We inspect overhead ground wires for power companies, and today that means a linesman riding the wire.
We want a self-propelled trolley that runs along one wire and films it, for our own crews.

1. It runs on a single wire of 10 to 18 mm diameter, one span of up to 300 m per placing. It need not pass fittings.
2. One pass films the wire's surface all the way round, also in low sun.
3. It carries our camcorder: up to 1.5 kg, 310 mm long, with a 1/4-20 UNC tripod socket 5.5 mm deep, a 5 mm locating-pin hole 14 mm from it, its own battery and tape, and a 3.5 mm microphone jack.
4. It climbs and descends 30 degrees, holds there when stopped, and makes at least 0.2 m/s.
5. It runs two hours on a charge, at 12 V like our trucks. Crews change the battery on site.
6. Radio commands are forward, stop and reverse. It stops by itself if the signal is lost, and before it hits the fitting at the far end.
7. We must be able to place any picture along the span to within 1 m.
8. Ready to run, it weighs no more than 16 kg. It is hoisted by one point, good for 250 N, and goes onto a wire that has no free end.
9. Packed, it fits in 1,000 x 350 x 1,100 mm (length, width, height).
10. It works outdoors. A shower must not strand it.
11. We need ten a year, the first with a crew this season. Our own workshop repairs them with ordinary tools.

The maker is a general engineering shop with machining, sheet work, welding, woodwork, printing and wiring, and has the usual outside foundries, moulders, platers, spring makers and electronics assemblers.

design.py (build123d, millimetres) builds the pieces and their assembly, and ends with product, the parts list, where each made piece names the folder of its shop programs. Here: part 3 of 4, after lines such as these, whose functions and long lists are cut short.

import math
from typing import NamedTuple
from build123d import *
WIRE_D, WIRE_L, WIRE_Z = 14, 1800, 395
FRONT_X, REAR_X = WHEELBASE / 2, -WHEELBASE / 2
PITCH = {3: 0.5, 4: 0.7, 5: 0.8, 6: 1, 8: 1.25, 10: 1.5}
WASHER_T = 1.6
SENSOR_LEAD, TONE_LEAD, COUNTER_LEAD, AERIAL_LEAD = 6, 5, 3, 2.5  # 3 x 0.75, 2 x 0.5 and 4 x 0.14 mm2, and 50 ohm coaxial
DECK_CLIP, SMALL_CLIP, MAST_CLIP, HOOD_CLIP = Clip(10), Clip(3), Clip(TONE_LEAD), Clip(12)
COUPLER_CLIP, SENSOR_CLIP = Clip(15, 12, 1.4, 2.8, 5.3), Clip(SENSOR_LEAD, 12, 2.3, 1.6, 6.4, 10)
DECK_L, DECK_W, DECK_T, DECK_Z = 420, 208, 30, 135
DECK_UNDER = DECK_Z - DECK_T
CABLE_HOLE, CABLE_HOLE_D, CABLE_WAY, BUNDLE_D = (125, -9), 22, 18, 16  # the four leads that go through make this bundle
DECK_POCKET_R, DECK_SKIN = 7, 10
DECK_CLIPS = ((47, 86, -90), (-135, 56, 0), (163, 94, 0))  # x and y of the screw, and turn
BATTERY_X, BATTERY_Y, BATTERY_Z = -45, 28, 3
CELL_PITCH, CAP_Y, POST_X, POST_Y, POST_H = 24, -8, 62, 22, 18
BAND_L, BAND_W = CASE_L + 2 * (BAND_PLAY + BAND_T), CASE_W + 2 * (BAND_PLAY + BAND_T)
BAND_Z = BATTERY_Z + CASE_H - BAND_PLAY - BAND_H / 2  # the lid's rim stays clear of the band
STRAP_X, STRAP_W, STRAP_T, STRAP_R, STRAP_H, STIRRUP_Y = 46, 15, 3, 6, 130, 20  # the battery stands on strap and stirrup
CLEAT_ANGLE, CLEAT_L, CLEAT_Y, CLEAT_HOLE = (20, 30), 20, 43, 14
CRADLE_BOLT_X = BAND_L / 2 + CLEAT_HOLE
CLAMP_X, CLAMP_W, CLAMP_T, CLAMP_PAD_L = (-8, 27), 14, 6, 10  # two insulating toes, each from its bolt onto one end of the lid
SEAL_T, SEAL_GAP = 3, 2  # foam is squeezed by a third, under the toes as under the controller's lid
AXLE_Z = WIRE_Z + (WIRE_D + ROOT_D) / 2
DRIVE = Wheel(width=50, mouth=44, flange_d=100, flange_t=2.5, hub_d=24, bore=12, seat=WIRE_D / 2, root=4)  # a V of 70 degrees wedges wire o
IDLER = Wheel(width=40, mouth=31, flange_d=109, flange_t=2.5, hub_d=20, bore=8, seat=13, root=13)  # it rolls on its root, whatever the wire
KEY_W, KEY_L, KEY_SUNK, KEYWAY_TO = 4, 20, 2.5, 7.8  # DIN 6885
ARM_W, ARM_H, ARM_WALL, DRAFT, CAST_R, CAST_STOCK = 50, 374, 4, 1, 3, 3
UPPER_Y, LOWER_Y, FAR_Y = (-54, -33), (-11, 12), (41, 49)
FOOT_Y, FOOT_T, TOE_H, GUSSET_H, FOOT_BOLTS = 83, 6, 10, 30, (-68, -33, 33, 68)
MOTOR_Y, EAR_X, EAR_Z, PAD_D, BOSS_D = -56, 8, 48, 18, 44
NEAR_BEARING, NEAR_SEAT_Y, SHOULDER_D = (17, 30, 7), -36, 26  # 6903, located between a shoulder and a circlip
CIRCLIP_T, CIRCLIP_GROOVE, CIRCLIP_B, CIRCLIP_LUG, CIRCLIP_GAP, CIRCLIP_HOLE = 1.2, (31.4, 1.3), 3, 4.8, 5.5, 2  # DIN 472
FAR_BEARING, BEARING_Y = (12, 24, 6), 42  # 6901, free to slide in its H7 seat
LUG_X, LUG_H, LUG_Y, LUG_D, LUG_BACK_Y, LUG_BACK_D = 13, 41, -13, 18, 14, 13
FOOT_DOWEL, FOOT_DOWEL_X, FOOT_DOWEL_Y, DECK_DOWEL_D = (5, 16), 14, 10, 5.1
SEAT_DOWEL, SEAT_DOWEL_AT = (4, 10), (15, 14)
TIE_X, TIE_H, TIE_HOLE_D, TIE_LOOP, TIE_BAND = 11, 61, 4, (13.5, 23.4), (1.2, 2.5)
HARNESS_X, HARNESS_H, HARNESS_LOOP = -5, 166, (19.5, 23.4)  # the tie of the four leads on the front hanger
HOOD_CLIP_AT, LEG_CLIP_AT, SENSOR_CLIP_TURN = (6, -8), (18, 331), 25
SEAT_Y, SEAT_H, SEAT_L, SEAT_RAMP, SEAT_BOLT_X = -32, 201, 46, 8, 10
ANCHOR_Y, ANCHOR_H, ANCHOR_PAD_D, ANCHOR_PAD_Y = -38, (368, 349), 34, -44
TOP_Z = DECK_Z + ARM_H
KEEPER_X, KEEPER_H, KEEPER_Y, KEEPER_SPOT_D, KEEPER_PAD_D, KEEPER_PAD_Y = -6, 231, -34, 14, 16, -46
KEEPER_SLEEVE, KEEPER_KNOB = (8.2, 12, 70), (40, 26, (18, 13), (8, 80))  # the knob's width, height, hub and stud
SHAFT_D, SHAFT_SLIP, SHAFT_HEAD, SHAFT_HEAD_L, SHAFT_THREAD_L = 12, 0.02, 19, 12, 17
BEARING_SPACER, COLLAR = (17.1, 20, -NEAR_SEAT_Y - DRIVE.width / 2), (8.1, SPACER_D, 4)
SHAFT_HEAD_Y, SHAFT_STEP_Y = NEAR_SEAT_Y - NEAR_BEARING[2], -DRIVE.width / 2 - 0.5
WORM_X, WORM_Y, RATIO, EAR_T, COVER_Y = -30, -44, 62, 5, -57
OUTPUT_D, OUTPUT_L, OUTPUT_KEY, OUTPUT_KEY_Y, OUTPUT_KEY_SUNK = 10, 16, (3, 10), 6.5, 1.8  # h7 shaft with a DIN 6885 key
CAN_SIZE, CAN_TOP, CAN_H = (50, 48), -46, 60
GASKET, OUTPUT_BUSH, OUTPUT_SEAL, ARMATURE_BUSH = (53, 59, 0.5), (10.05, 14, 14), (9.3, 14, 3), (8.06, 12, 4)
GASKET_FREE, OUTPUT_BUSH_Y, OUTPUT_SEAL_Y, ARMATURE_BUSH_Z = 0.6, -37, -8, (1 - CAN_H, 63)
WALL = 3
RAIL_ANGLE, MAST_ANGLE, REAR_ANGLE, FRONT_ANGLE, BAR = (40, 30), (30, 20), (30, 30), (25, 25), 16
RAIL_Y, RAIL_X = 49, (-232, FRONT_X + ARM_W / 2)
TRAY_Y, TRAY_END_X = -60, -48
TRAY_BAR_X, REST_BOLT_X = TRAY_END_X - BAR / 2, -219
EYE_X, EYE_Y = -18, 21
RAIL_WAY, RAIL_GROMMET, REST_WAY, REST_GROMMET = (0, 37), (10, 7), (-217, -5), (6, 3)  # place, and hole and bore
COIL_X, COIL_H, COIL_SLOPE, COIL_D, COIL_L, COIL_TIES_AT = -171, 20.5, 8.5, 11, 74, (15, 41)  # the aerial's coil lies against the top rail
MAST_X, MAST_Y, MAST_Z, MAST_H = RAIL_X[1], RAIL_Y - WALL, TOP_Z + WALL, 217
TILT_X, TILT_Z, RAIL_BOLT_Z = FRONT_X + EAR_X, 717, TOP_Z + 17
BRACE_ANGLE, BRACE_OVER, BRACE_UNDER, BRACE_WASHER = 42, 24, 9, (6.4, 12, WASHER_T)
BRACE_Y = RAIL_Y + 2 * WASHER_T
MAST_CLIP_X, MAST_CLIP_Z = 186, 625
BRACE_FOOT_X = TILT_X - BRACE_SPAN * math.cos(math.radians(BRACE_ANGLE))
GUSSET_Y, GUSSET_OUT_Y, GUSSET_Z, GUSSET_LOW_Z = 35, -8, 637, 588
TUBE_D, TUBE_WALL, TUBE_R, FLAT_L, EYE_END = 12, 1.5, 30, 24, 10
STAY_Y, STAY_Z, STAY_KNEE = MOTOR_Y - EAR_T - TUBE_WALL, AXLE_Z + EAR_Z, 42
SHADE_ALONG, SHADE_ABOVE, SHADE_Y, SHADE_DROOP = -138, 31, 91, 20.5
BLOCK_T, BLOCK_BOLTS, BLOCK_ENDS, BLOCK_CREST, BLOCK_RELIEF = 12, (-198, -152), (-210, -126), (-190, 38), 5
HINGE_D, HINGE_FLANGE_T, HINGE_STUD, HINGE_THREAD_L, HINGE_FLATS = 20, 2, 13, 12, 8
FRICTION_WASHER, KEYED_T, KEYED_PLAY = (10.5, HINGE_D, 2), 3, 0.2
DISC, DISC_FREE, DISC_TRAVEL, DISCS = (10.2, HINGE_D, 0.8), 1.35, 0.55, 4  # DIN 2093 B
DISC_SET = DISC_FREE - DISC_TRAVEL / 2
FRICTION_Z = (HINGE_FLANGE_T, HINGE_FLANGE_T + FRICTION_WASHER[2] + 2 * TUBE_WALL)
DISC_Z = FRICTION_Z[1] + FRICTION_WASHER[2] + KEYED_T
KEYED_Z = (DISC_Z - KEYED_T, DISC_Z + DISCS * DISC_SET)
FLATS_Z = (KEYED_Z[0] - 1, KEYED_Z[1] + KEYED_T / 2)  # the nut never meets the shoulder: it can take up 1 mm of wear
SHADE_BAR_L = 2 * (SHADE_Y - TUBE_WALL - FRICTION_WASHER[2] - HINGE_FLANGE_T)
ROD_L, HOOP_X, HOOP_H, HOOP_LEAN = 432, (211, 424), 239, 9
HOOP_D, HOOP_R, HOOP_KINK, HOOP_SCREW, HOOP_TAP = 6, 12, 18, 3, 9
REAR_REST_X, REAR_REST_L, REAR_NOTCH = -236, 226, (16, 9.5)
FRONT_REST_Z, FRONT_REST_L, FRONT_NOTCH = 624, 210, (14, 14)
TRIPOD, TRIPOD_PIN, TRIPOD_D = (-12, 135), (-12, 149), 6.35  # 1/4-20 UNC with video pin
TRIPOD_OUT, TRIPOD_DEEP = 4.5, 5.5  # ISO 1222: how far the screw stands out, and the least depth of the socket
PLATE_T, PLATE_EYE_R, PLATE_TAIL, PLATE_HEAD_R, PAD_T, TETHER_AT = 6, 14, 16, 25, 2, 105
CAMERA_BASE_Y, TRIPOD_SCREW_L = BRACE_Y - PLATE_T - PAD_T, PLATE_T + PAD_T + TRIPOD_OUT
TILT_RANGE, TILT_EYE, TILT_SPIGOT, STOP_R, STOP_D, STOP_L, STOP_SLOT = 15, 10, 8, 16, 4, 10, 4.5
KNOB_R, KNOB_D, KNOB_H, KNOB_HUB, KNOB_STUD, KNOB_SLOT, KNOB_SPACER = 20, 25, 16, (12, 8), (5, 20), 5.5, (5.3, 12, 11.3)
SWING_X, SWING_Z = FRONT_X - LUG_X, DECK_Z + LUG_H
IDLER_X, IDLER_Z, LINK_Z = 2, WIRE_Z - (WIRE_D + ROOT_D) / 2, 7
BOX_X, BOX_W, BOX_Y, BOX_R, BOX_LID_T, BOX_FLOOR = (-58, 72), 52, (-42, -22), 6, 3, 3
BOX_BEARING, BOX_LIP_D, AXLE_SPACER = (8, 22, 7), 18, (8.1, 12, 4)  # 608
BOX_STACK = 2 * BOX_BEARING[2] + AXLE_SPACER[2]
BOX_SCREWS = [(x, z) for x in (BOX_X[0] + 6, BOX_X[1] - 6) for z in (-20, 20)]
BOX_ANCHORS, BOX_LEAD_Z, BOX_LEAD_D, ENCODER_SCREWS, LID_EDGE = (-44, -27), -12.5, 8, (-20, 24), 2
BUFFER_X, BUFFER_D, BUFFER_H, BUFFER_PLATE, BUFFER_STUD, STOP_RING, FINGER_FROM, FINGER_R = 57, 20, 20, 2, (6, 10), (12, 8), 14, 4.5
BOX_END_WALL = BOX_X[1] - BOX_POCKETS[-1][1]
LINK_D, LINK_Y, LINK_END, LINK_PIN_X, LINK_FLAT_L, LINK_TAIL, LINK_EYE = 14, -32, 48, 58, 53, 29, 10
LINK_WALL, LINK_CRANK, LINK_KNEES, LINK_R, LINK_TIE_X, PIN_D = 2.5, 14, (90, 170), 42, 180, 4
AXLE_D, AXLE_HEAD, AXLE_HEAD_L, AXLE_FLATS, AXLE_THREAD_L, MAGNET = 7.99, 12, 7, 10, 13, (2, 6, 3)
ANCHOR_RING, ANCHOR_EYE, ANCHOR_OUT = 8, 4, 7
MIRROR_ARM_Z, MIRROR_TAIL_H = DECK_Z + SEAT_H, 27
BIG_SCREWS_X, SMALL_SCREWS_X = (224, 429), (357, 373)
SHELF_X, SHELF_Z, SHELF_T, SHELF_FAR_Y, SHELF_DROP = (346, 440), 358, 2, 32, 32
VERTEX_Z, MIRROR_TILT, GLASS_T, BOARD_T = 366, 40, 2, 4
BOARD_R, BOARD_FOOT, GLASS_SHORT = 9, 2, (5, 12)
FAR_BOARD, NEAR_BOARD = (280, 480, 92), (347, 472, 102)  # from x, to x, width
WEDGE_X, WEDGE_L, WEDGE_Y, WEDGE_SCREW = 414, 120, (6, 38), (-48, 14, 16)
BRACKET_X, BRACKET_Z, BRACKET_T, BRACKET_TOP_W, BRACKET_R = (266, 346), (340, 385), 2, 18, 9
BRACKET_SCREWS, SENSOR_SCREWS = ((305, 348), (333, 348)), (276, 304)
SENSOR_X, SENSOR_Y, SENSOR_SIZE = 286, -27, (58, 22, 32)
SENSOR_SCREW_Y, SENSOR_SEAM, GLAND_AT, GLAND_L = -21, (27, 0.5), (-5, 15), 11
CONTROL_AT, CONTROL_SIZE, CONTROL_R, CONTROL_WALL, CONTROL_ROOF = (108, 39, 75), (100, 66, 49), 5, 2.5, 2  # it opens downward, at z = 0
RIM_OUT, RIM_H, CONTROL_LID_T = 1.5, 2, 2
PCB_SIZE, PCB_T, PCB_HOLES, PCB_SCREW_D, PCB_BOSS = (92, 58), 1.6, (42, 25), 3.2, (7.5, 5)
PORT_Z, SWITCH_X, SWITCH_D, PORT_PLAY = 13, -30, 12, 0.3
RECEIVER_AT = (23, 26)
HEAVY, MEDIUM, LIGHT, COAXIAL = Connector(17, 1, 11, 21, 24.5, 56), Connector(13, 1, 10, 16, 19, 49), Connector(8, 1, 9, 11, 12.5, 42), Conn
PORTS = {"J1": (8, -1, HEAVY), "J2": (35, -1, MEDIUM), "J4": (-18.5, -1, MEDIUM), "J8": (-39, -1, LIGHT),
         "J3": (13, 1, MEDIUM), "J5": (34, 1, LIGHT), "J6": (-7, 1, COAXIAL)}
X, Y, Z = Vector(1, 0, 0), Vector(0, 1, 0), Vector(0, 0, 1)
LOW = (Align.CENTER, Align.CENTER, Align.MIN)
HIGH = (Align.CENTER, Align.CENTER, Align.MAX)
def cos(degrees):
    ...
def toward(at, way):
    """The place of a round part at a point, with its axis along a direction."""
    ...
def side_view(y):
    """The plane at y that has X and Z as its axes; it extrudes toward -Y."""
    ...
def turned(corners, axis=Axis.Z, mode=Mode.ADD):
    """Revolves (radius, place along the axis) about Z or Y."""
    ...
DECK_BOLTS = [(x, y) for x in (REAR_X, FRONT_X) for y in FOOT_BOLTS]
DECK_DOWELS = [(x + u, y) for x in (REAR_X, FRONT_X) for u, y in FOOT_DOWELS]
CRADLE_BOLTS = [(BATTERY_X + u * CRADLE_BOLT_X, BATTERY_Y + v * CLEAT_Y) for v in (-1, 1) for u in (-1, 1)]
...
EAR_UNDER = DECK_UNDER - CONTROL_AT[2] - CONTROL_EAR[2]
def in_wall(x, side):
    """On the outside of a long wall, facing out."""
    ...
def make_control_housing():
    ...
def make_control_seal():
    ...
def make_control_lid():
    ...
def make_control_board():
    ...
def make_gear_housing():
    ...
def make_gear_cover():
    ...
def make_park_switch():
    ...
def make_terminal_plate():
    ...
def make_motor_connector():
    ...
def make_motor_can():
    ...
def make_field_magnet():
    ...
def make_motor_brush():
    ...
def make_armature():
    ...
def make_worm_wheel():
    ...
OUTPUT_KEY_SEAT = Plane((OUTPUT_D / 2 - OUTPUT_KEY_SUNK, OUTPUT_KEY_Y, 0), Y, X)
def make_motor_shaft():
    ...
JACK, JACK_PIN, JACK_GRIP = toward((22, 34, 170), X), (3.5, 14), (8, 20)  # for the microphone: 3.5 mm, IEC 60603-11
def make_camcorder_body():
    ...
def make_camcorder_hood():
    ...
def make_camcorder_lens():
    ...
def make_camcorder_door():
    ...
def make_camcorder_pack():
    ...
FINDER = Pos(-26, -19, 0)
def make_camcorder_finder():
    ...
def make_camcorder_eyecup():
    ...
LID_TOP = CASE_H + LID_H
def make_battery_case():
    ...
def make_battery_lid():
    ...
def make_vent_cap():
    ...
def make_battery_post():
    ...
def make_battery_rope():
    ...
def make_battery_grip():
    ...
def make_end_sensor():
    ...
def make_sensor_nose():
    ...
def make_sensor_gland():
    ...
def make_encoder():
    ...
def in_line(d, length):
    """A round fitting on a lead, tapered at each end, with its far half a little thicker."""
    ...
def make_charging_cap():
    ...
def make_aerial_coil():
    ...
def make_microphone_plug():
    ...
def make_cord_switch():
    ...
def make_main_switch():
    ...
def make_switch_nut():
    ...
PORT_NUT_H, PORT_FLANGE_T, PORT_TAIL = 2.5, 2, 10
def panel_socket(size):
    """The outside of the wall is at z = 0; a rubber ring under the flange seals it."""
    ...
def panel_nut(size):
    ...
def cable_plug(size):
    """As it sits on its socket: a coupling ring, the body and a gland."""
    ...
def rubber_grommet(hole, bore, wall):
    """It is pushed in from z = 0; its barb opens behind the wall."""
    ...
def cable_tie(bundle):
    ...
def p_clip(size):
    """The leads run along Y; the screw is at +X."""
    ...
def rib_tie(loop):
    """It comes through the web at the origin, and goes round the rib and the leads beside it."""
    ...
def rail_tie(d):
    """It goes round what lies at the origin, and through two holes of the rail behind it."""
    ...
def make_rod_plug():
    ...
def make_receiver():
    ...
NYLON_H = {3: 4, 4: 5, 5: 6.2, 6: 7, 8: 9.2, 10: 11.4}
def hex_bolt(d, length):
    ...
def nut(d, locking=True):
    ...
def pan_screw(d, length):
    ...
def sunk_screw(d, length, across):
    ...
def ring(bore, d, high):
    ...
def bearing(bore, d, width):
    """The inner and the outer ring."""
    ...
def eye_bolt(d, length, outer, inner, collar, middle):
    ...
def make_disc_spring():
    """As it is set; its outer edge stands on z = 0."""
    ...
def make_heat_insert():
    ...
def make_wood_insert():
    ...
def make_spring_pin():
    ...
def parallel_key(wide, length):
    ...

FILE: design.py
def make_circlip():
    outer = CIRCLIP_GROOVE[0] / 2
    reach, across = outer - CIRCLIP_LUG + CIRCLIP_HOLE, CIRCLIP_GAP / 2 + CIRCLIP_HOLE
    turn = math.degrees(math.asin(across / reach))
    with BuildPart() as clip:
        with BuildSketch() as flat:
            Circle(outer + CIRCLIP_B)
            with Locations((0, -0.2 * CIRCLIP_B)):
                Circle(outer - 0.8 * CIRCLIP_B, mode=Mode.SUBTRACT)
            with Locations(Rot(0, 0, turn) * Pos(-CIRCLIP_GAP / 4, -outer)):
                Rectangle(2 * CIRCLIP_HOLE + CIRCLIP_GAP / 2, 2 * CIRCLIP_LUG)
            mirror(about=Plane.YZ)
            Circle(outer, mode=Mode.INTERSECT)
            Rectangle(CIRCLIP_GAP, 2 * outer, align=(Align.CENTER, Align.MAX), mode=Mode.SUBTRACT)
            fillet(flat.vertices(), 0.2 * CIRCLIP_B)
            with Locations(*[(u * across, -reach * cos(turn)) for u in (-1, 1)]):
                Circle(CIRCLIP_HOLE / 2, mode=Mode.SUBTRACT)
        extrude(amount=CIRCLIP_T)
    return clip.part


def make_buffer_foot():
    with BuildPart() as foot:
        Cylinder(BUFFER_D / 2 - 0.3, BUFFER_PLATE, align=LOW)
        Cylinder(BUFFER_STUD[0] / 2, BUFFER_STUD[1], align=HIGH)
    return foot.part


def star_knob(wide, high, hub, stud):
    with BuildPart() as knob:
        with BuildSketch(Plane.XY.offset(hub[1])) as star:
            Circle(wide / 2)
            with PolarLocations(0.56 * wide, 7):
                Circle(0.15 * wide, mode=Mode.SUBTRACT)
            fillet(star.vertices(), 0.06 * wide)
        extrude(amount=high - hub[1])
        fillet(knob.edges().group_by(Axis.Z)[-1], 1)
        Cylinder(hub[0] / 2, hub[1], align=LOW)
        Cylinder(stud[0] / 2 + 0.5, high - 6, align=LOW, mode=Mode.SUBTRACT)
    return knob.part


def knob_stud(high, size):
    with BuildPart() as stud:
        Cylinder(size[0] / 2 + 0.5, high - 6, align=LOW)
        Cylinder(size[0] / 2, size[1], align=HIGH)
    return stud.part


def make_tripod_screw():
    with BuildPart() as screw:
        turned([(0, -TRIPOD_SCREW_L), (TRIPOD_D / 2, -TRIPOD_SCREW_L), (TRIPOD_D / 2, 0), (6, 0), (6, 6), (11, 6), (11, 12, 1), (0, 12)])
    return screw.part


# ---------------------------------------------------------------- places
MOTORS = [Pos(x, MOTOR_Y, AXLE_Z) for x in (REAR_X, FRONT_X)]
CANS = [motor * Pos(WORM_X, WORM_Y, CAN_TOP) for motor in MOTORS]
AXLES = [Location((x, 0, AXLE_Z), (-90, 0, 0)) for x in (REAR_X, FRONT_X)]
IDLER_AXLE = SWING * Rot(-90, 0, 0)
BOX_LID = SWING * Location(side_view(BOX_Y[0]))
ENCODER = BOX_LID * Pos(0, 0, BOX_LID_T)
SHADES = [Location((SHADE_AXIS.X, v * SHADE_Y, SHADE_AXIS.Z), (0, -SHADE_DROOP, 0)) * Rot(0, 0, 180) for v in (-1, 1)]
BATTERY = Pos(BATTERY_X, BATTERY_Y, BATTERY_Z)
BAND = Pos(BATTERY_X, BATTERY_Y, BAND_Z)
CONTROL = Pos(*CONTROL_AT)
PCB = CONTROL * Location((0, 0, PCB_BACK_Z), (0, 180, 0))
PORT_PLACES = {name: CONTROL * in_wall(x, side) for name, (x, side, _) in PORTS.items()}
MAIN_SWITCH = CONTROL * in_wall(SWITCH_X, 1) * Location((0, 0, -CONTROL_WALL), (0, 0, 90))
CONTROL_LID = CONTROL * Pos(0, 0, -SEAL_GAP - CONTROL_LID_T)
SENSOR = Pos(SENSOR_X, SENSOR_Y, BRACKET_Z[1])
CAMERA_PLATE = CAMERA * Location(side_view(BRACE_Y))
BRACE_BAR = BRACE * Pos(SHADE_ALONG, 0, SHADE_ABOVE)
FUSE_ENDS = (Vector(119, -98, 148), Vector(107, -55, 181))
PLUG_ENDS = (Vector(68, -65, 165), Vector(62, -18, 185))
BOOT_ENDS = (Vector(-103, 39, 178), Vector(-76, 30, 173))
CLAMPS = [BATTERY * Location((u * CRADLE_BOLT_X, CLEAT_Y, LID_TOP + SEAL_GAP), (0, 0, 90 + 90 * u)) for u in (-1, 1)]
CLEATS = [Location((BATTERY_X + u * BAND_L / 2, BATTERY_Y + v * CLEAT_Y, DECK_UNDER - WALL), (0, 0, -90 * u)) * Pos(-CLEAT_L / 2, 0, 0) for v in (-1, 1) for u in (-1, 1)]
KNOB = BRACE * toward((-KNOB_R, BRACE_Y + WALL, 0), Y)
KEEPERS = [toward((x + KEEPER_X, KEEPER_Y, DECK_Z + KEEPER_H), Y) for x in (REAR_X, FRONT_X)]
GLAND = SENSOR * toward((-SENSOR_SIZE[0] / 2, *GLAND_AT), -X)
MOTOR_BOLTS = [(x + EAR_X, MOTOR_Y - EAR_T, AXLE_Z + v * EAR_Z) for x, v in ((REAR_X, -1), (REAR_X, 1), (FRONT_X, -1))]
# Clips, each at its screw
ON_DECK = [Location((x, y, DECK_Z), (0, 0, turn)) for x, y, turn in DECK_CLIPS]
ON_MAST = Location(Plane((MAST_CLIP_X, MAST_Y, MAST_CLIP_Z), -X, Y))
ON_HOOD = Pos(FRONT_X, 0, TOP_Z) * Location(HOOD_CLIP_AT, 180)
ON_LEG = Pos(REAR_X, 0, DECK_Z) * Location(LEG_SPOT)
ON_RIB = Location(Plane((REAR_X - ARM_W / 2, ANCHOR_Y, DECK_Z + ANCHOR_H[1]), Y, -X))
ON_EAR = Location(Plane(MOTOR_BOLTS[2], Z, -Y)) * Rot(0, 0, SENSOR_CLIP_TURN)
# The coupler of the sensor's lead lies in its clip; the lead that comes back from it is tied along it.
COUPLER_L, COUPLER_OUT, COUPLER_TIE_AT, COUPLER_NECK = 68, 54, 18, 0.9 * COUPLER_CLIP.d
COUPLER = ON_LEG * Location(Plane((-COUPLER_CLIP.d / 2 - COUPLER_CLIP.reach, COUPLER_OUT, COUPLER_CLIP.d / 2 + COUPLER_CLIP.band), Z - X, -Y))
COUPLER_TIE = COUPLER * Pos(SENSOR_LEAD / 2, 0, COUPLER_TIE_AT)
ARM_TIE = SWING * Location((LINK_TIE_X, LINK_Y + LINK_CRANK, LINK_Z - 1.5), (0, 90, 0))

DECK_WAY = Location((*CABLE_HOLE, DECK_Z - DECK_SKIN / 2), (0, 0, 55))
RELIEF = DECK_WAY * Location((-3.5, 0, -13), (0, 30, 0))  # where the bundle has begun its bend under the deck
HARNESS_TIE = Pos(FRONT_X, 0, DECK_Z) * Location(HARNESS_SPOT)
RIB_TIES = [Pos(REAR_X, 0, DECK_Z) * Location(Plane(at, X, along)) for at, along in TIE_SPOTS]
CORD_SWITCH = Location((380, 30, 769), (0, -9, 0))


def mirror_place(size, side, up, lift):
    """On the slope of the V: up it from the vertex, and lifted from the face of the glass."""
    return Pos((size[0] + size[1]) / 2, 0, VERTEX_Z) * Rot(0, 0, 90 - 90 * side) * Rot(MIRROR_TILT, 0, 0) * Pos(0, up, lift)


def screwed_at(place, clip):
    """The place of a clip whose screw is there."""
    return place * Pos(-clip.d / 2 - clip.reach, 0, 0)


def between(ends):
    return toward(ends[0], ends[1] - ends[0])


def hooked(ends):
    """The place of a spring whose hooks lie across the eyes of its anchors."""
    way = (ends[1] - ends[0]).normalized()
    return Location(Plane(ends[0], Y - way * way.Y, way))


def span(ends):
    return round((ends[1] - ends[0]).length, 1)


def copies(name, *numbers):
    return [f"{name}-{n}" for n in numbers]


def put(names, way=None, travel=40, **more):
    return {"put": [names] if isinstance(names, str) else names, **({"from": list(way), "travel": travel} if way else {}), **more}


def lead(d, finish, *points, body="trolley"):
    """A cable through points; a point may name its own body first."""
    named = [p if isinstance(p[0], str) else (body, p) for p in ((tuple(q) if isinstance(q, Vector) else q) for q in points)]
    spots = [Vector(p[1]) for p in named]
    runs = [(b - a).normalized() for a, b in zip(spots, spots[1:])]
    ways = [runs[0], *(a + b for a, b in zip(runs, runs[1:])), runs[-1]]
    return {"d": d, "finish": finish, "through": [[p[0], list(s), list((Vector(p[2]) if len(p) > 2 else w).normalized())] for p, s, w in zip(named, spots, ways)]}


if __name__ == "__main__":
    hanger, spool_, tread_, shaft, spacer, axle_spacer = make_hanger(), make_drive_spool(), make_drive_tread(), make_wheel_shaft(), make_wheel_spacer(), make_axle_spacer()
    housing, cover, park, terminals, can = make_gear_housing(), make_gear_cover(), make_park_switch(), make_terminal_plate(), make_motor_can()
    magnet, brush, armature, worm_wheel, key = make_field_magnet(), make_motor_brush(), make_armature(), make_worm_wheel(), parallel_key(KEY_W, KEY_L)
    gasket, output_bush, output_seal, armature_bush = (ring(*size) for size in ((*GASKET[:2], GASKET_FREE), OUTPUT_BUSH, OUTPUT_SEAL, ARMATURE_BUSH))
    motor_shaft, motor_key, bearing_spacer, circlip = make_motor_shaft(), parallel_key(*OUTPUT_KEY), make_bearing_spacer(), make_circlip()
    collar, plug, cleat, wood_insert, motor_connector = make_shaft_collar(), make_rod_plug(), make_cradle_cleat(), make_wood_insert(), make_motor_connector()
    lead_tie, coil_tie, rear_tie, deck_clip, small_clip = rail_tie(SENSOR_LEAD), rail_tie(COIL_D), rib_tie(TIE_LOOP), p_clip(DECK_CLIP), p_clip(SMALL_CLIP)
    sockets, socket_nuts, plugs = ({size: shape(size) for size in (HEAVY, MEDIUM, LIGHT, COAXIAL)} for shape in (panel_socket, panel_nut, cable_plug))
    rod, hoop, cloth, wedge, cap, post = make_shade_rod(), make_shade_hoop(), make_shade_cloth(), make_mirror_wedge(), make_vent_cap(), make_battery_post()
    near_bearing, far_bearing, box_bearing = bearing(*NEAR_BEARING), bearing(*FAR_BEARING), bearing(*BOX_BEARING)
    bolt = {size: hex_bolt(*size) for size in ((5, 10), (5, 12), (5, 16), (5, 20), (5, 25), (5, 45), (6, 12), (6, 16), (6, 20), (6, 25), (6, 45), (6, 50))}
    pan = {size: pan_screw(*size) for size in ((3, 5), (3, 6), (3, 8), (3, 10), (3.5, 9.5), (3.5, 13), (3.5, 16), (4, 6), (4, 10), (4, 12))}
    locknut = {d: nut(d) for d in NYLON_H}
    sunk_m5, sunk_m4 = sunk_screw(5, 16, 11.2), sunk_screw(4, 12, 9)
    washer_m8, large_washer, brace_washer = ring(8.4, 16, WASHER_T), ring(6.4, 18, WASHER_T), ring(*BRACE_WASHER)
    clamp, clamp_pad, clamp_spacer = make_battery_clamp(), make_clamp_pad(), make_clamp_spacer()
    shade_pin, friction_washer, shade_washer, disc_spring = make_shade_pin(), ring(*FRICTION_WASHER), make_shade_washer(), make_disc_spring()
    foot_dowel, seat_dowel, heat_insert = ring(0, *FOOT_DOWEL), ring(0, *SEAT_DOWEL), make_heat_insert()
    keeper_sleeve, keeper_knob, keeper_stud = make_keeper_sleeve(), star_knob(*KEEPER_KNOB), knob_stud(KEEPER_KNOB[1], KEEPER_KNOB[3])
    anchor = eye_bolt(4, 7, ANCHOR_RING, ANCHOR_EYE, 6, ANCHOR_OUT)
    hoop_spots = [shade * Pos(x, 0, 0) for shade in SHADES for x in HOOP_X]
    gusset_spots = [(GUSSET_Y, GUSSET_Z), (GUSSET_OUT_Y, GUSSET_Z), (GUSSET_Y, GUSSET_LOW_Z)]
    bar_ends = [BRACE_BAR * toward((0, v * SHADE_BAR_L / 2, 0), Y * v) for v in (-1, 1)]
    disc_spots = [Location((0, 0, DISC_Z + (k + k % 2) * DISC_SET), (180 * (k % 2), 0, 0)) for k in range(DISCS)]
    arm_face = LUG_Y - PIVOT.flange_l - PIVOT.length

    assembly = Compound(children=[
        Location((-WIRE_L / 2, 0, WIRE_Z), (0, 90, 0)) * ring(0, WIRE_D, WIRE_L),  # Overhead wire-1
        Pos(0, 0, DECK_UNDER) * make_deck(),  # Deck-1
        Pos(*CABLE_HOLE, DECK_Z - DECK_SKIN) * rubber_grommet(CABLE_HOLE_D, CABLE_WAY, DECK_SKIN),  # Deck grommet-1
        *[screwed_at(place, DECK_CLIP) * deck_clip for place in ON_DECK[:2]],  # Deck clip
        screwed_at(ON_DECK[2], SMALL_CLIP) * small_clip,  # Counter lead clip-1
        *[place * Pos(0, 0, DECK_CLIP.legs) * pan[3.5, 13] for place in ON_DECK],  # Deck clip screw
        BAND * make_battery_band(),  # Battery band-1
        BATTERY * Pos(STRAP_X, 0, 0) * make_battery_strap(),  # Battery strap-1
        BATTERY * Pos(0, STIRRUP_Y, 0) * make_battery_stirrup(),  # Battery stirrup-1
        *[place * cleat for place in CLEATS],  # Cradle cleat
        *[place * wood_insert for place in (*(toward((*at, DECK_UNDER), -Z) for at in CRADLE_BOLTS), *(Pos(*at, DECK_Z) for at in CLAMP_BOLTS))],  # Deck insert
        *[toward((*at, DECK_UNDER - WALL), -Z) * bolt[5, 16] for at in CRADLE_BOLTS],  # Cradle bolt
        *[Pos(*at, DECK_Z) * clamp_spacer for at in CLAMP_BOLTS],  # Clamp spacer
        *[place * Pos(0, 0, CLAMP_T / 2) * clamp for place in CLAMPS],  # Battery clamp
        *[place * Pos(0, 0, -SEAL_T) * clamp_pad for place in CLAMPS],  # Clamp pad
        *[place * Pos(0, 0, CLAMP_T) * bolt[5, 45] for place in CLAMPS],  # Battery clamp bolt
        BATTERY * make_battery_case(),  # Battery case-1
        BATTERY * make_battery_lid(),  # Battery lid-1
        *[BATTERY * Pos((k - 2.5) * CELL_PITCH, CAP_Y, LID_TOP) * cap for k in range(6)],  # Vent cap
        *[BATTERY * Pos(u * POST_X, POST_Y, LID_TOP) * post for u in (-1, 1)],  # Battery post
        BATTERY * make_battery_rope(),  # Battery rope-1
        BATTERY * make_battery_grip(),  # Battery grip-1
        *[Pos(x, 0, DECK_Z) * hanger for x in (REAR_X, FRONT_X)],  # Hanger
        *[Pos(x, y, DECK_Z - FOOT_DOWEL[1] / 2) * foot_dowel for x, y in DECK_DOWELS],  # Foot dowel
        *[Pos(x, y, DECK_Z + FOOT_T) * bolt[6, 50] for x, y in DECK_BOLTS],  # Foot bolt
        *[toward((x, y, DECK_UNDER), -Z) * large_washer for x, y in DECK_BOLTS],  # Foot washer
        *[toward((x, y, DECK_UNDER - WASHER_T), -Z) * locknut[6] for x, y in DECK_BOLTS],  # Foot nut
        *[axle * spool_ for axle in AXLES],  # Drive spool
        *[axle * tread_ for axle in AXLES],  # Drive tread
        *[axle * shaft for axle in AXLES],  # Wheel shaft
        *[axle * Location((SHAFT_D / 2 - KEY_SUNK, 0, 0), (0, 90, 0)) * key for axle in AXLES],  # Wheel key
        *[axle * Pos(0, 0, DRIVE.width / 2) * spacer for axle in AXLES],  # Wheel spacer
        *[axle * Pos(0, 0, NEAR_SEAT_Y) * bearing_spacer for axle in AXLES],  # Bearing spacer
        *[axle * Pos(0, 0, SHAFT_HEAD_Y - CIRCLIP_T) * circlip for axle in AXLES],  # Bearing circlip
        *[axle * Pos(0, 0, SHAFT_HEAD_Y) * near_bearing[0] for axle in AXLES],  # Near bearing inner
        *[axle * Pos(0, 0, SHAFT_HEAD_Y) * near_bearing[1] for axle in AXLES],  # Near bearing outer
        *[axle * Pos(0, 0, BEARING_Y) * far_bearing[0] for axle in AXLES],  # Far bearing inner
        *[axle * Pos(0, 0, BEARING_Y) * far_bearing[1] for axle in AXLES],  # Far bearing outer
        *[axle * Pos(0, 0, BEARING_Y + FAR_BEARING[2]) * collar for axle in AXLES],  # Shaft collar
        IDLER_AXLE * Pos(0, 0, IDLER.width / 2) * washer_m8,  # Axle washer-1
        *[axle * Pos(0, 0, y) * locknut[8] for axle, y in (*((a, BEARING_Y + FAR_BEARING[2] + COLLAR[2]) for a in AXLES), (IDLER_AXLE, IDLER.width / 2 + WASHER_T))],  # Shaft nut
        *[motor * housing for motor in MOTORS],  # Gear housing
        *[motor * cover for motor in MOTORS],  # Gear cover
        *[motor * park for motor in MOTORS],  # Park switch
        *[motor * terminals for motor in MOTORS],  # Motor terminal plate
        *[motor * motor_connector for motor in MOTORS],  # Motor connector
        *[motor * worm_wheel for motor in MOTORS],  # Worm wheel
        *[motor * motor_shaft for motor in MOTORS],  # Motor shaft
        *[motor * Location(OUTPUT_KEY_SEAT) * motor_key for motor in MOTORS],  # Motor key
        *[place * can for place in CANS],  # Motor can
        *[place * Rot(0, 0, a) * magnet for place in CANS for a in (0, 180)],  # Field magnet
        *[place * Location((0, 0, 0), (0, 0, a)) * brush for place in CANS for a in (90, 270)],  # Motor brush
        *[motor * toward((0, COVER_Y, 0), Y) * gasket for motor in MOTORS],  # Gear gasket
        *[motor * toward((0, OUTPUT_BUSH_Y, 0), Y) * output_bush for motor in MOTORS],  # Output bush
        *[motor * toward((0, OUTPUT_SEAL_Y, 0), Y) * output_seal for motor in MOTORS],  # Output seal
        *[place * Pos(0, 0, z) * armature_bush for place in CANS for z in ARMATURE_BUSH_Z],  # Armature bush
        *[place * armature for place in CANS],  # Armature
        *[toward(at, -Y) * Pos(0, 0, under) * bolt[6, 16] for at, under in zip(MOTOR_BOLTS, (0, 0, SENSOR_CLIP.legs))],  # Motor bolt
        TOP_RAIL * make_top_rail(),  # Top rail-1
        Pos(RAIL_X[0], TRAY_Y, TOP_Z) * make_tray_rail(),  # Tray rail-1
        *[Pos(x, y, TOP_Z + WALL) * bolt[6, 12] for x, y in RAIL_BOLTS + TRAY_BOLTS],  # Rail bolt
        Location((TRAY_BAR_X, TRAY_Y, TOP_Z - BAR / 2), (0, 0, 90)) * make_tray_bar(),  # Tray bar-1
        *[Pos(TRAY_BAR_X, y, TOP_Z + WALL) * bolt[5, 12] for y in CROSS_BOLT_Y],  # Tray bar bolt
        Location((REAR_REST_X, REAR_REST_L / 2, TOP_Z - WALL), (0, 0, -90)) * make_rear_rest(),  # Rear rest-1
        *[Pos(REST_BOLT_X, y, TOP_Z + WALL) * bolt[5, 16] for y in CROSS_BOLT_Y],  # Rest bolt
        *[toward((REST_BOLT_X, y, TOP_Z - WALL), -Z) * locknut[5] for y in CROSS_BOLT_Y],  # Rest nut
        Pos(EYE_X, EYE_Y, TOP_Z + WALL) * eye_bolt(10, 18, 41, 25, 20, 21),  # Lifting eye-1
        toward((EYE_X, EYE_Y, TOP_Z), -Z) * locknut[10],  # Eye nut-1
        Location(Plane((MAST_X, MAST_Y, MAST_Z), Z, -Y)) * make_mast(),  # Mast-1
        screwed_at(ON_MAST, MAST_CLIP) * p_clip(MAST_CLIP),  # Mast clip-1
        ON_MAST * toward((0, 0, -WALL), -Z) * pan[4, 12],  # Mast clip screw-1
        ON_MAST * Pos(0, 0, MAST_CLIP.legs) * locknut[4],  # Mast clip nut-1
        BRACE * Pos(BRACE_START, BRACE_Y, -BRACE_HALF) * make_brace(),  # Brace-1
        *[toward(at, Y) * brace_washer for at in (*((BRACE_FOOT_X, RAIL_Y + k * WASHER_T, RAIL_BOLT_Z) for k in (0, 1)), (TILT_X, BRACE_Y + WALL, TILT_Z))],  # Brace washer
        toward((TILT_X, MAST_Y, TILT_Z), Y) * make_tilt_sleeve(),  # Tilt sleeve-1
        toward((TILT_X, MAST_Y - WALL, RAIL_BOLT_Z), -Y) * bolt[6, 16],  # Mast bolt-1
        toward((BRACE_FOOT_X, MAST_Y, RAIL_BOLT_Z), -Y) * bolt[6, 20],  # Brace bolt-1
        *[toward((x, y, z), Y) * locknut[6] for x, y, z in ((TILT_X, RAIL_Y, RAIL_BOLT_Z), (BRACE_FOOT_X, BRACE_Y + WALL, RAIL_BOLT_Z), (TILT_X, BRACE_Y + WALL + WASHER_T, TILT_Z))],  # Frame nut
        Pos(TILT_X, STAY_Y, STAY_Z) * make_stay(),  # Stay-1
        toward((TILT_X, STAY_Y - TUBE_WALL, STAY_Z), -Y) * bolt[6, 20],  # Stay bolt-1
        toward((TILT_X, MAST_Y - WALL - 2 * TUBE_WALL, TILT_Z), -Y) * bolt[6, 25],  # Tilt bolt-1
        Location(Plane((MAST_X, GUSSET_Y, GUSSET_Z), Y, X)) * make_gusset(),  # Gusset-1
        Location((MAST_X + WALL, FRONT_REST_L / 2, FRONT_REST_Z), (0, 0, -90)) * make_front_rest(),  # Front rest-1
        *[toward((MAST_X + n * WALL, *spot), X) * bolt[5, 16] for spot, n in zip(gusset_spots, (2, 2, 1))],  # Gusset bolt
        *[toward((MAST_X - n * WALL, *spot), -X) * locknut[5] for spot, n in zip(gusset_spots, (1, 0, 1))],  # Gusset nut
        BRACE * Location(side_view(BLOCK_Y + BLOCK_T / 2)) * make_shade_block(),  # Shade block-1
        *[BRACE * toward((s, BLOCK_Y, -BRACE_HALF), -Z) * bolt[5, 12] for s in BLOCK_BOLTS],  # Block bolt
        BRACE_BAR * Location((0, -SHADE_BAR_L / 2, 0), (0, 0, 90)) * make_shade_bar(),  # Shade bar-1
        BRACE_BAR * Pos(0, BLOCK_Y, BAR / 2) * bolt[5, 25],  # Shade bar bolt-1
        *[shade * rod for shade in SHADES],  # Shade rod
        *[shade * toward((ROD_L, 0, 0), X) * plug for shade in SHADES],  # Rod plug
        *[shade * hoop for shade in SHADES],  # Shade hoop
        *[shade * Location(Plane((0, 0, 0), X, -Y)) * cloth for shade in SHADES],  # Shade cloth
        *[spot * toward((0, 0, -TUBE_D / 2), -Z) * pan[HOOP_SCREW, 10] for spot in hoop_spots],  # Hoop screw
        *[end * shade_pin for end in bar_ends],  # Shade pin
        *[end * Pos(0, 0, z) * friction_washer for end in bar_ends for z in FRICTION_Z],  # Friction washer
        *[end * Pos(0, 0, z) * shade_washer for end in bar_ends for z in KEYED_Z],  # Shade washer
        *[end * spot * disc_spring for end in bar_ends for spot in disc_spots],  # Disc spring
        *[end * Pos(0, 0, KEYED_Z[1] + KEYED_T) * large_washer for end in bar_ends],  # Shade end washer
        *[end * Pos(0, 0, KEYED_Z[1] + KEYED_T + WASHER_T) * locknut[6] for end in bar_ends],  # Shade nut
        CAMERA_PLATE * make_camera_plate(),  # Camera plate-1
        CAMERA_PLATE * Pos(0, 0, PLATE_T) * make_camera_pad(),  # Camera pad-1
        CAMERA_PLATE * Pos(*TRIPOD_PIN, 0) * ring(0, 5, 12),  # Video pin-1
        BRACE * toward((STOP_R, BRACE_Y - PLATE_T + 0.3, 0), Y) * ring(0, STOP_D, STOP_L),  # Stop pin-1
        BRACE * toward((TETHER_AT, BRACE_Y - PLATE_T, 0), -Y) * Rot(0, 0, 90) * anchor,  # Tether eye-1
        KNOB * make_knob_spacer(),  # Knob spacer-1
        KNOB * Pos(0, 0, KNOB_SPACER[2]) * star_knob(KNOB_D, KNOB_H, KNOB_HUB, KNOB_STUD),  # Tilt knob-1
        KNOB * Pos(0, 0, KNOB_SPACER[2]) * knob_stud(KNOB_H, KNOB_STUD),  # Tilt knob stud-1
        CAMERA_PLATE * toward((*TRIPOD, 0), -Z) * make_tripod_screw(),  # Tripod screw-1
        CAMERA * make_camcorder_body(),  # Camcorder body-1
        CAMERA * make_camcorder_hood(),  # Camcorder hood-1
        CAMERA * make_camcorder_lens(),  # Camcorder lens-1
        CAMERA * make_camcorder_door(),  # Camcorder door-1
        CAMERA * make_camcorder_pack(),  # Camcorder battery pack-1
        CAMERA * make_camcorder_finder(),  # Camcorder finder-1
        CAMERA * FINDER * make_camcorder_eyecup(),  # Camcorder eyecup-1
        CAMERA * JACK * make_microphone_plug(),  # Microphone plug-1
        SWING * make_counter_box(),  # Counter box-1
        SWING * toward((BOX_X[1], LINK_Y, BOX_LEAD_Z), -X) * rubber_grommet(BOX_LEAD_D, COUNTER_LEAD, BOX_END_WALL),  # Box grommet-1
        BUFFER * make_buffer_foot(),  # Buffer foot-1
        BUFFER * Pos(0, 0, BUFFER_PLATE) * ring(0, BUFFER_D, BUFFER_H - 2 * BUFFER_PLATE),  # Buffer rubber-1
        BUFFER * Pos(0, 0, BUFFER_H - BUFFER_PLATE) * ring(0, BUFFER_D - 0.6, BUFFER_PLATE),  # Buffer face-1
        BOX_LID * make_counter_lid(),  # Counter lid-1
        *[ENCODER * Pos(x, z, 0) * pan[3, 8] for x, z in BOX_SCREWS],  # Lid screw
        ENCODER * make_encoder(),  # Encoder-1
        *[ENCODER * Pos(x, 0, 2) * pan[3, 5] for x in ENCODER_SCREWS],  # Encoder screw
        SWING * Pos(0, LINK_Y, LINK_Z) * make_swing_arm(),  # Swing arm-1
        SWING * toward(BOX_PIN_HOLE.at, Y) * make_spring_pin(),  # Arm pin-1
        ARM_TIE * cable_tie(LINK_D + COUNTER_LEAD),  # Arm tie-1
        IDLER_AXLE * make_measuring_axle(),  # Measuring axle-1
        IDLER_AXLE * Pos(0, 0, AXLE_START_Y - 1) * ring(*MAGNET),  # Encoder magnet-1
        IDLER_AXLE * make_measuring_spool(),  # Measuring spool-1
        IDLER_AXLE * make_measuring_tread(),  # Measuring tread-1
        *[IDLER_AXLE * Pos(0, 0, BOX_Y[0] + k * (BOX_BEARING[2] + AXLE_SPACER[2])) * box_bearing[0] for k in (0, 1)],  # Axle bearing inner
        *[IDLER_AXLE * Pos(0, 0, BOX_Y[0] + k * (BOX_BEARING[2] + AXLE_SPACER[2])) * box_bearing[1] for k in (0, 1)],  # Axle bearing outer
        *[IDLER_AXLE * Pos(0, 0, y) * axle_spacer for y in (BOX_Y[0] + BOX_BEARING[2], BOX_Y[0] + BOX_STACK)],  # Axle spacer
        toward((SWING_X, LUG_Y, SWING_Z), -Y) * make_pivot_sleeve(),  # Pivot sleeve-1
        toward((FRONT_X + LUG_X, LUG_Y - ARM_STOP.flange_l, SWING_Z), Y) * make_stop_ring(),  # Stop ring-1
        toward((SWING_X, arm_face, SWING_Z), -Y) * large_washer,  # Pivot washer-1
        toward((SWING_X, arm_face - WASHER_T, SWING_Z), -Y) * bolt[6, 45],  # Pivot bolt-1
        toward((SWING_X, LUG_BACK_Y, SWING_Z), Y) * locknut[6],  # Pivot nut-1
        *[place * anchor for place in LOWER_ANCHORS + UPPER_ANCHORS],  # Spring anchor
        hooked(SPRING_ENDS[0]) * make_upper_spring(),  # Upper spring-1
        hooked(SPRING_ENDS[1]) * make_lower_spring(),  # Lower spring-1
        Location(side_view(SHELF_Y)) * Pos(0, MIRROR_ARM_Z, 0) * make_mirror_arm(),  # Mirror arm-1
        *[toward((FRONT_X + x, UPPER_Y[1] - ARM_WALL, MIRROR_ARM_Z + z), Y) * seat_dowel for x, z in SEAT_DOWELS],  # Seat dowel
        *[toward((FRONT_X + u * SEAT_BOLT_X, UPPER_Y[1] - ARM_WALL, MIRROR_ARM_Z), -Y) * bolt[5, 20] for u in (-1, 1)],  # Mirror arm bolt
        *[toward((x, y, MIRROR_ARM_Z), Y) * locknut[5] for x, y in (*((FRONT_X + u * SEAT_BOLT_X, SHELF_Y) for u in (-1, 1)), *zip(BIG_SCREWS_X, (SHELF_Y, SHELF_Y + SHELF_T)))],  # Mirror arm nut
        *[toward((x, SEAT_Y, MIRROR_ARM_Z), -Y) * sunk_m5 for x in BIG_SCREWS_X],  # Mirror arm screw
        Pos(0, SHELF_Y, SHELF_Z) * make_mirror_shelf(),  # Mirror shelf-1
        *[toward((x, SEAT_Y, MIRROR_ARM_Z), -Y) * sunk_m4 for x in SMALL_SCREWS_X],  # Shelf screw
        *[toward((x, SHELF_Y + SHELF_T, MIRROR_ARM_Z), Y) * locknut[4] for x in SMALL_SCREWS_X],  # Shelf nut
        *[Location((WEDGE_X, 0, SHELF_Z), (0, 0, a)) * wedge for a in (180, 0)],  # Mirror wedge
        *[toward((x, y, SHELF_Z - SHELF_T), -Z) * pan[3.5, 9.5] for x, y in WEDGE_SCREWS],  # Wedge screw
        mirror_place(NEAR_BOARD, -1, BOARD_FOOT, -GLASS_T - BOARD_T) * make_near_board(),  # Near board-1
        mirror_place(FAR_BOARD, 1, BOARD_FOOT, -GLASS_T - BOARD_T) * make_far_board(),  # Far board-1
        mirror_place(NEAR_BOARD, -1, BOARD_FOOT, -GLASS_T) * mirror_glass(NEAR_BOARD),  # Near mirror-1
        mirror_place(FAR_BOARD, 1, BOARD_FOOT, -GLASS_T) * mirror_glass(FAR_BOARD),  # Far mirror-1
        Pos(0, SEAT_Y - BRACKET_T, BRACKET_Z[1]) * make_sensor_bracket(),  # Sensor bracket-1
        *[toward((x, SEAT_Y - BRACKET_T, z), -Y) * pan[4, 6] for x, z in BRACKET_SCREWS],  # Bracket screw
        SENSOR * make_end_sensor(),  # End sensor-1
        SENSOR * toward((SENSOR_SIZE[0] / 2, 0, 21), X) * make_sensor_nose(),  # End sensor nose-1

        GLAND * make_sensor_gland(),  # End sensor gland-1
        *[toward((x, SENSOR_SCREW_Y, BRACKET_Z[1] - BRACKET_T), -Z) * pan[3, 8] for x in SENSOR_SCREWS],  # Sensor screw
        CONTROL * make_control_housing(),  # Control housing-1
        *[CONTROL * toward((x, y, EAR_UNDER), -Z) * pan[3.5, 16] for x, y in CONTROL_SCREWS],  # Housing screw
        *[CONTROL * toward((x, y, z), -Z) * heat_insert for spots, z in ((PCB_SCREWS, PCB_BACK_Z), (LID_SCREWS, -SEAL_GAP)) for x, y in spots],  # Housing insert
        CONTROL_LID * make_control_lid(),  # Control lid-1
        CONTROL_LID * Pos(0, 0, CONTROL_LID_T) * make_control_seal(),  # Control seal-1
        *[CONTROL_LID * toward((x, y, 0), -Z) * pan[3, 6] for x, y in LID_SCREWS],  # Control lid screw
        PORT_PLACES["J1"] * sockets[HEAVY],  # Battery socket-1
        PORT_PLACES["J1"] * socket_nuts[HEAVY],  # Battery socket nut-1
        PORT_PLACES["J1"] * plugs[HEAVY],  # Battery plug-1
        *[PORT_PLACES[name] * sockets[MEDIUM] for name in ("J2", "J3")],  # Motor socket
        *[PORT_PLACES[name] * socket_nuts[MEDIUM] for name in ("J2", "J3")],  # Motor socket nut
        *[PORT_PLACES[name] * plugs[MEDIUM] for name in ("J2", "J3")],  # Motor plug
        PORT_PLACES["J4"] * sockets[MEDIUM],  # Signal socket-1
        PORT_PLACES["J4"] * socket_nuts[MEDIUM],  # Signal socket nut-1
        PORT_PLACES["J4"] * plugs[MEDIUM],  # Signal plug-1
        PORT_PLACES["J8"] * sockets[LIGHT],  # Tone socket-1
        PORT_PLACES["J8"] * socket_nuts[LIGHT],  # Tone socket nut-1
        PORT_PLACES["J8"] * plugs[LIGHT],  # Tone plug-1
        PORT_PLACES["J5"] * sockets[LIGHT],  # Counter socket-1
        PORT_PLACES["J5"] * socket_nuts[LIGHT],  # Counter socket nut-1
        PORT_PLACES["J5"] * plugs[LIGHT],  # Counter plug-1
        PORT_PLACES["J6"] * sockets[COAXIAL],  # Aerial socket-1
        PORT_PLACES["J6"] * socket_nuts[COAXIAL],  # Aerial socket nut-1
        PORT_PLACES["J6"] * plugs[COAXIAL],  # Aerial plug-1
        PCB * make_control_board(),  # Control board-1
        *[PCB * Pos(x, y, PCB_T) * pan[3, 5] for x, y in PCB_SCREWS],  # Board screw
        PCB * Pos(*RECEIVER_AT, PCB_T) * make_receiver(),  # Radio receiver-1
        MAIN_SWITCH * make_main_switch(),  # Main switch-1
        MAIN_SWITCH * Pos(0, 0, CONTROL_WALL) * make_switch_nut(),  # Main switch nut-1
        between(FUSE_ENDS) * in_line(20, span(FUSE_ENDS)),  # Fuse holder-1
        between(PLUG_ENDS) * in_line(18, span(PLUG_ENDS)),  # Charging plug-1
        between(PLUG_ENDS) * Pos(0, 0, span(PLUG_ENDS)) * make_charging_cap(),  # Charging plug cap-1
        COIL * make_aerial_coil(),  # Aerial coil-1
        *[place * coil_tie for place in COIL_TIES],  # Coil tie
        screwed_at(ON_RIB, SMALL_CLIP) * small_clip,  # Aerial lead clip-1
        screwed_at(ON_HOOD, HOOD_CLIP) * p_clip(HOOD_CLIP),  # Hood clip-1
        *[place * Pos(0, 0, SMALL_CLIP.legs) * pan[4, 10] for place in (ON_RIB, ON_HOOD)],  # Hanger clip screw
        screwed_at(ON_EAR, SENSOR_CLIP) * p_clip(SENSOR_CLIP),  # Sensor lead clip-1
        COUPLER * in_line(COUPLER_CLIP.d, COUPLER_L),  # Sensor coupler-1
        COUPLER_TIE * cable_tie(COUPLER_NECK + SENSOR_LEAD),  # Coupler tie-1
        screwed_at(ON_LEG, COUPLER_CLIP) * p_clip(COUPLER_CLIP),  # Coupler clip-1
        ON_LEG * Pos(0, 0, COUPLER_CLIP.legs) * bolt[5, 10],  # Coupler clip bolt-1
        Pos(*RAIL_WAY, TOP_Z) * rubber_grommet(*RAIL_GROMMET, WALL),  # Rail grommet-1
        Pos(*REST_WAY, TOP_Z - WALL) * rubber_grommet(*REST_GROMMET, WALL),  # Rest grommet-1
        between(BOOT_ENDS) * in_line(7, span(BOOT_ENDS)),  # Lead boot-1
        *[place * lead_tie for place in RAIL_TIES + LOOP_TIES],  # Cable tie
        *[place * rear_tie for place in RIB_TIES],  # Rib tie
        HARNESS_TIE * rib_tie(HARNESS_LOOP),  # Harness tie-1
        RELIEF * cable_tie(BUNDLE_D),  # Relief tie-1
        CORD_SWITCH * make_cord_switch(),  # Cord switch-1
        *[place * keeper_sleeve for place in KEEPERS],  # Keeper sleeve
        *[place * Pos(0, 0, KEEPER_SLEEVE[2]) * keeper_knob for place in KEEPERS],  # Keeper knob
        *[place * Pos(0, 0, KEEPER_SLEEVE[2]) * keeper_stud for place in KEEPERS],  # Keeper stud
    ])

    ALLOY, STEEL = "aluminium 6061-T6", "stainless steel 303"
    MOTOR = "worm gearbox motor 12 V 30 W, 62:1, 68 rpm, 2 N m, keyed shaft 10 x 16, sealed 3-pole connector for its two insulated brushes and its case"
    TIE, SMALL_TIE, LARGE_WASHER = "nylon cable tie, 3.6 wide, 180 N", "nylon cable tie, 2.5 wide, 80 N", "large washer ISO7093 M6, 18 x 1.6"
    BUFFER_KIND, KNOB_KIND, EYE_SCREW = "rubber stop buffer 20 x 20, steel-faced, stud M6 x 10", "star knob 25, M5x20 stud, DIN 6336", "eye screw M4 x 7"
    CHARGING_PLUG = "two-pole charging plug 12 V with fuse 5 A, boot and cap"
    KEEPER_KIND = "star knob 40, M8x80 stud"
    CAMCORDER, ACCUMULATOR, END_SENSOR = "8 mm video camcorder on its own 6 V pack, with microphone jack", "lead-acid battery 12 V 14 Ah", "photoelectric sensor 12 V 0.3 W, range 300 mm, IP67, with cable"

    def made(name, material, finish="aluminium", **more):
        return {name: {"folder": name.lower().replace(" ", "_"), "material": material, "finish": finish, **more}}

    def standard(size, *names):
        return {name: {"bought": size, "material": "stainless steel A2", "finish": "stainless steel"} for name in names}

    def unit(name, bought, material, finish, grams, **more):
        return {name: {"bought": bought, "material": material, "finish": finish, "grams": grams, **more}}

    def thread(male, d, start, end, pitch=None):
        return {"male": male, "d": d, "pitch": pitch or PITCH[d], "from": list(start), "to": list(end)}

    def connector(name, size, rating, material, grams):
        """The socket with its nut, and the plug; their weights in this order."""
        def screwed(male, start, end):
            return [thread(male, size.thread, (0, 0, start), (0, 0, end), size.pitch)]

        finish, socket = "black plastic" if material == "PA6" else "nickel plated", f"sealed round panel socket with nut, IP67, {rating}"
        return {**unit(f"{name} socket", socket, material, finish, grams[0], threads=screwed(True, -CONTROL_WALL, size.nose)),
                **unit(f"{name} socket nut", f"panel nut {size.thread:g} x {size.pitch:g}, {material}", material, finish, grams[1], threads=screwed(False, 0, PORT_NUT_H)),
                **unit(f"{name} plug", f"sealed round cable plug, IP67, {rating}", material, finish, grams[2], threads=screwed(False, PORT_NUT_H + 1, size.nose))}

    pieces = {
        **unit("Overhead wire", "aluminium conductor 14 mm, test length 1.8 m", "aluminium", "light grey paint", 750),
        **made("Deck", "plywood", "#ece2d2 paint"),
        **made("Battery band", ALLOY, "#6e2018 paint"),
        **made("Battery strap", ALLOY, "black paint"),
        **made("Battery stirrup", ALLOY, "black paint"),
        **made("Cradle cleat", "aluminium 6063-T6", "#6e2018 paint"),
        **made("Battery clamp", "phenolic laminate", "black plastic"),
        **made("Clamp pad", "foam", "black rubber"),
        **made("Clamp spacer", ALLOY, "black paint"),
        **made("Hanger", "aluminium A356", "cast aluminium"),
        **made("Drive spool", ALLOY),
        **made("Drive tread", "rubber NR", "black rubber"),
        **made("Wheel shaft", STEEL, "stainless steel"),
        **made("Wheel spacer", ALLOY),
        **made("Bearing spacer", ALLOY),
        **made("Shaft collar", STEEL, "stainless steel"),
        **made("Top rail", "aluminium 6063-T6"),
        **made("Tray rail", "aluminium 6063-T6"),
        **made("Tray bar", ALLOY),
        **made("Rear rest", "aluminium 6063-T6"),
        **made("Front rest", "aluminium 6063-T6"),
        **made("Mast", "aluminium 6063-T6"),
        **made("Brace", "aluminium 6063-T6"),
        **made("Stay", ALLOY),
        **made("Gusset", "aluminium 5052-H32"),
        **made("Shade block", ALLOY, "black paint"),
        **made("Shade bar", ALLOY, threads=[thread(False, hole.d, hole.at, Vector(hole.at) + hole.way * hole.tap) for hole in SHADE_BAR_HOLES if hole.tap]),
        **made("Shade rod", ALLOY),
        **made("Shade pin", STEEL, "stainless steel", threads=[thread(True, 6, (0, 0, start), (0, 0, end)) for start, end in ((-2, -HINGE_STUD), (FLATS_Z[1] + 2, FLATS_Z[1] + HINGE_THREAD_L))]),
        **made("Shade washer", "stainless steel 304", "stainless steel"),
        **made("Shade hoop", ALLOY),
        **made("Shade cloth", "fabric", "#dcdce4 fabric"),
        **made("Camera plate", ALLOY),
        **made("Camera pad", "rubber EPDM", "black rubber"),
        **made("Tilt sleeve", "phosphor bronze", "bronze"),
        **made("Knob spacer", ALLOY),
        **made("Keeper sleeve", ALLOY),
        **made("Counter box", ALLOY),
        **made("Counter lid", "aluminium 5052-H32"),
        **made("Swing arm", ALLOY),
        **made("Measuring axle", STEEL, "stainless steel"),
        **made("Measuring spool", ALLOY),
        **made("Measuring tread", "rubber NR", "black rubber"),
        **made("Axle spacer", STEEL, "stainless steel"),
        **made("Pivot sleeve", "phosphor bronze", "bronze"),
        **made("Stop ring", STEEL, "stainless steel"),
        **made("Upper spring", "spring steel", "#3c2a26 paint"),
        **made("Lower spring", "spring steel", "#3c2a26 paint"),
        **made("Mirror arm", ALLOY),
        **made("Mirror shelf", "aluminium 5052-H32"),
        **made("Mirror wedge", "cedar", "#3e2018 paint"),
        **made("Near board", "plywood", "#3e2820 paint"),
        **made("Far board", "plywood", "#5e382a paint"),
        **made("Sensor bracket", "aluminium 5052-H32", "#12402e paint"),
        **made("Control housing", "PA12", "grey paint"),
        **made("Control lid", "aluminium 5052-H32"),
        **made("Control seal", "foam", "black rubber"),
        **made("Control board", "FR4", "green"),
        **unit("Gear housing", MOTOR, "aluminium", "cast aluminium", 200),
        **unit("Gear cover", MOTOR, "steel", "zinc steel", 45),
        **unit("Park switch", MOTOR, "PA6", "black plastic", 12),
        **unit("Motor terminal plate", MOTOR, "PA6", "#e0d4b8 plastic", 6),
        **unit("Motor connector", MOTOR, "PA6", "#24406e plastic", 3),
        **unit("Worm wheel", MOTOR, "acetal", "white plastic", 20),
        **unit("Motor shaft", MOTOR, "steel", "steel", 44),
        **unit("Motor key", MOTOR, "steel", "steel", 0.7),
        **unit("Motor can", MOTOR, "steel", "black paint", 230),
        **unit("Field magnet", MOTOR, "ferrite", "dark grey plastic", 34),
        **unit("Motor brush", MOTOR, "carbon", "dark grey plastic", 2),
        **unit("Gear gasket", MOTOR, "rubber", "black rubber", 0.3),
        **unit("Output bush", MOTOR, "sintered bronze", "bronze", 7),
        **unit("Output seal", MOTOR, "rubber", "black rubber", 0.3),
        **unit("Armature bush", MOTOR, "sintered bronze", "bronze", 2),
        **unit("Armature", MOTOR, "steel", "copper", 270),
        **unit("Camcorder body", CAMCORDER, "ABS", "#1c1c22 plastic", 1130,
               threads=[thread(False, TRIPOD_D, (TRIPOD[0], CAMERA_BASE_Y, TRIPOD[1]), (TRIPOD[0], CAMERA_BASE_Y - TRIPOD_DEEP, TRIPOD[1]), 1.27)]),
        **unit("Camcorder hood", CAMCORDER, "ABS", "black plastic", 20),
        **unit("Camcorder lens", CAMCORDER, "glass", "clear", 4),
        **unit("Camcorder door", CAMCORDER, "ABS", "#3a3a3e plastic", 20),
        **unit("Camcorder battery pack", CAMCORDER, "ABS", "#48484e plastic", 240),
        **unit("Camcorder finder", CAMCORDER, "ABS", "#d8d4d4 plastic", 8),
        **unit("Camcorder eyecup", CAMCORDER, "rubber", "black rubber", 28),
        **unit("Battery case", ACCUMULATOR, "PP", "#b4b4ac plastic", 4400),
        **unit("Battery lid", ACCUMULATOR, "PP", "#142858 plastic", 160),
        **unit("Vent cap", ACCUMULATOR, "PP", "#14604e plastic", 2),
        **unit("Battery post", ACCUMULATOR, "lead", "#6a5a50 paint", 34),
        **unit("Battery rope", ACCUMULATOR, "PP", "#e4dcd0 plastic", 7),
        **unit("Battery grip", ACCUMULATOR, "PVC", "#3c6ea0 plastic", 18),
        **unit("End sensor", END_SENSOR, "zinc", "#4c6c70 paint", 80,
               threads=[thread(False, 3, (x - SENSOR_X, SENSOR_SCREW_Y - SENSOR_Y, 0), (x - SENSOR_X, SENSOR_SCREW_Y - SENSOR_Y, 8)) for x in SENSOR_SCREWS]),
        **unit("End sensor nose", END_SENSOR, "PC", "black plastic", 6),
        **unit("End sensor gland", END_SENSOR, "PA6", "black plastic", 3),
        **unit("Encoder", "magnetic pulse encoder 5 V 0.1 W, 200 pulses a turn, potted, IP67, with moulded-on cable", "PA6", "black plastic", 8),
        **unit("Encoder magnet", "ring magnet 6 x 2 x 3, magnetised across, neodymium", "neodymium magnet", "nickel plated", 0.57),
        **connector("Battery", HEAVY, "2 poles, 30 A", "PA6", (7, 1, 17)),
        **connector("Motor", MEDIUM, "3 poles, 13 A", "PA6", (4, 0.5, 10)),
        **connector("Signal", MEDIUM, "3 poles, 5 A, keyed unlike the motors'", "PA6", (4, 0.5, 10)),
        **connector("Tone", LIGHT, "M8, 3 poles, 3 A", "brass", (5, 1, 6)),
        **unit("Microphone plug", "moulded jack plug 3.5 mm, two poles", "PVC", "#8a4a30 plastic", 3),
        **connector("Counter", LIGHT, "M8, 4 poles, 3 A", "brass", (5, 1, 6)),
        **connector("Aerial", COAXIAL, "SMA, 50 ohm", "brass", (3.5, 0.5, 4)),
        **unit("Radio receiver", "radio control receiver module 429 MHz, 5 V 0.05 W", "FR4", "tinned", 6),
        **unit("Main switch", "sealed toggle switch M12, IP67, on-off, SPST, 20 A 12 V", "brass", "nickel plated", 24, threads=[thread(True, SWITCH_D, (0, 0, 0), (0, 0, 12), 1)]),
        **unit("Main switch nut", "panel nut M12 x 1", "brass", "nickel plated", 2, threads=[thread(False, SWITCH_D, (0, 0, 0), (0, 0, 2.5), 1)]),
        **unit("Fuse holder", "sealed two-pole in-line plug and socket with fuse 20 A, IP67", "PA6", "#ece4d4 plastic", 25),
        **unit("Charging plug", CHARGING_PLUG, "PVC", "#a0a0a4 plastic", 16),
        **unit("Charging plug cap", CHARGING_PLUG, "PVC", "#707076 plastic", 0.5),
        **unit("Aerial coil", "aerial loading coil 429 MHz", "PA6", "#ece4d4 plastic", 8),
        **unit("Sensor coupler", "sealed three-pole cable coupler, IP67, 12 V 2 A", "PA6", "grey plastic", 10),
        **unit("Cord switch", "in-line cord switch 3 A", "PC", "white plastic", 18),
        **unit("Deck grommet", "split rubber grommet for a 22 mm hole, 22 x 18, 10 mm panel", "rubber", "black rubber", 2.2),
        **unit("Rail grommet", "rubber grommet for a 10 mm hole, 10 x 7, 3 mm panel", "rubber", "black rubber", 0.4),
        **unit("Rest grommet", "rubber grommet for a 6 mm hole, 6 x 3, 3 mm panel", "rubber", "black rubber", 0.2),
        **unit("Box grommet", "split rubber sleeve grommet for an 8 mm hole, 3 mm cable, 12 mm wall", "rubber", "black rubber", 0.8),
        **unit("Deck clip", "nylon P-clip 10 mm, 10 wide, M4, black", "PA6", "black plastic", 0.85),
        **unit("Hood clip", "nylon P-clip 12 mm, 10 wide, M4, black", "PA6", "black plastic", 0.95),
        **unit("Coupler clip", "nylon P-clip 15 mm, 12 wide, M5, black", "PA6", "black plastic", 1.57),
        **unit("Sensor lead clip", "P-clip 6 mm, band 12 wide, rubber-lined steel, M6", "steel", "blackened steel", 5),
        **unit("Aerial lead clip", "nylon P-clip 3 mm, 10 wide, M4, black", "PA6", "black plastic", 0.45),
        **unit("Counter lead clip", "nylon P-clip 3 mm, 10 wide, M4, black", "PA6", "black plastic", 0.45),
        **unit("Mast clip", "nylon P-clip 5 mm, 10 wide, M4, black", "PA6", "black plastic", 0.55),
        **unit("Cable tie", SMALL_TIE, "PA6", "#d8d0c0 plastic", 0.2),
        **unit("Rib tie", SMALL_TIE, "PA6", "#d8d0c0 plastic", 0.35),
        **unit("Harness tie", SMALL_TIE, "PA6", "#d8d0c0 plastic", 0.4),
        **unit("Coil tie", SMALL_TIE, "PA6", "#d8d0c0 plastic", 0.25),
        **unit("Lead boot", "insulating sleeve for a cable splice, 7 x 29", "PVC", "white plastic", 1),
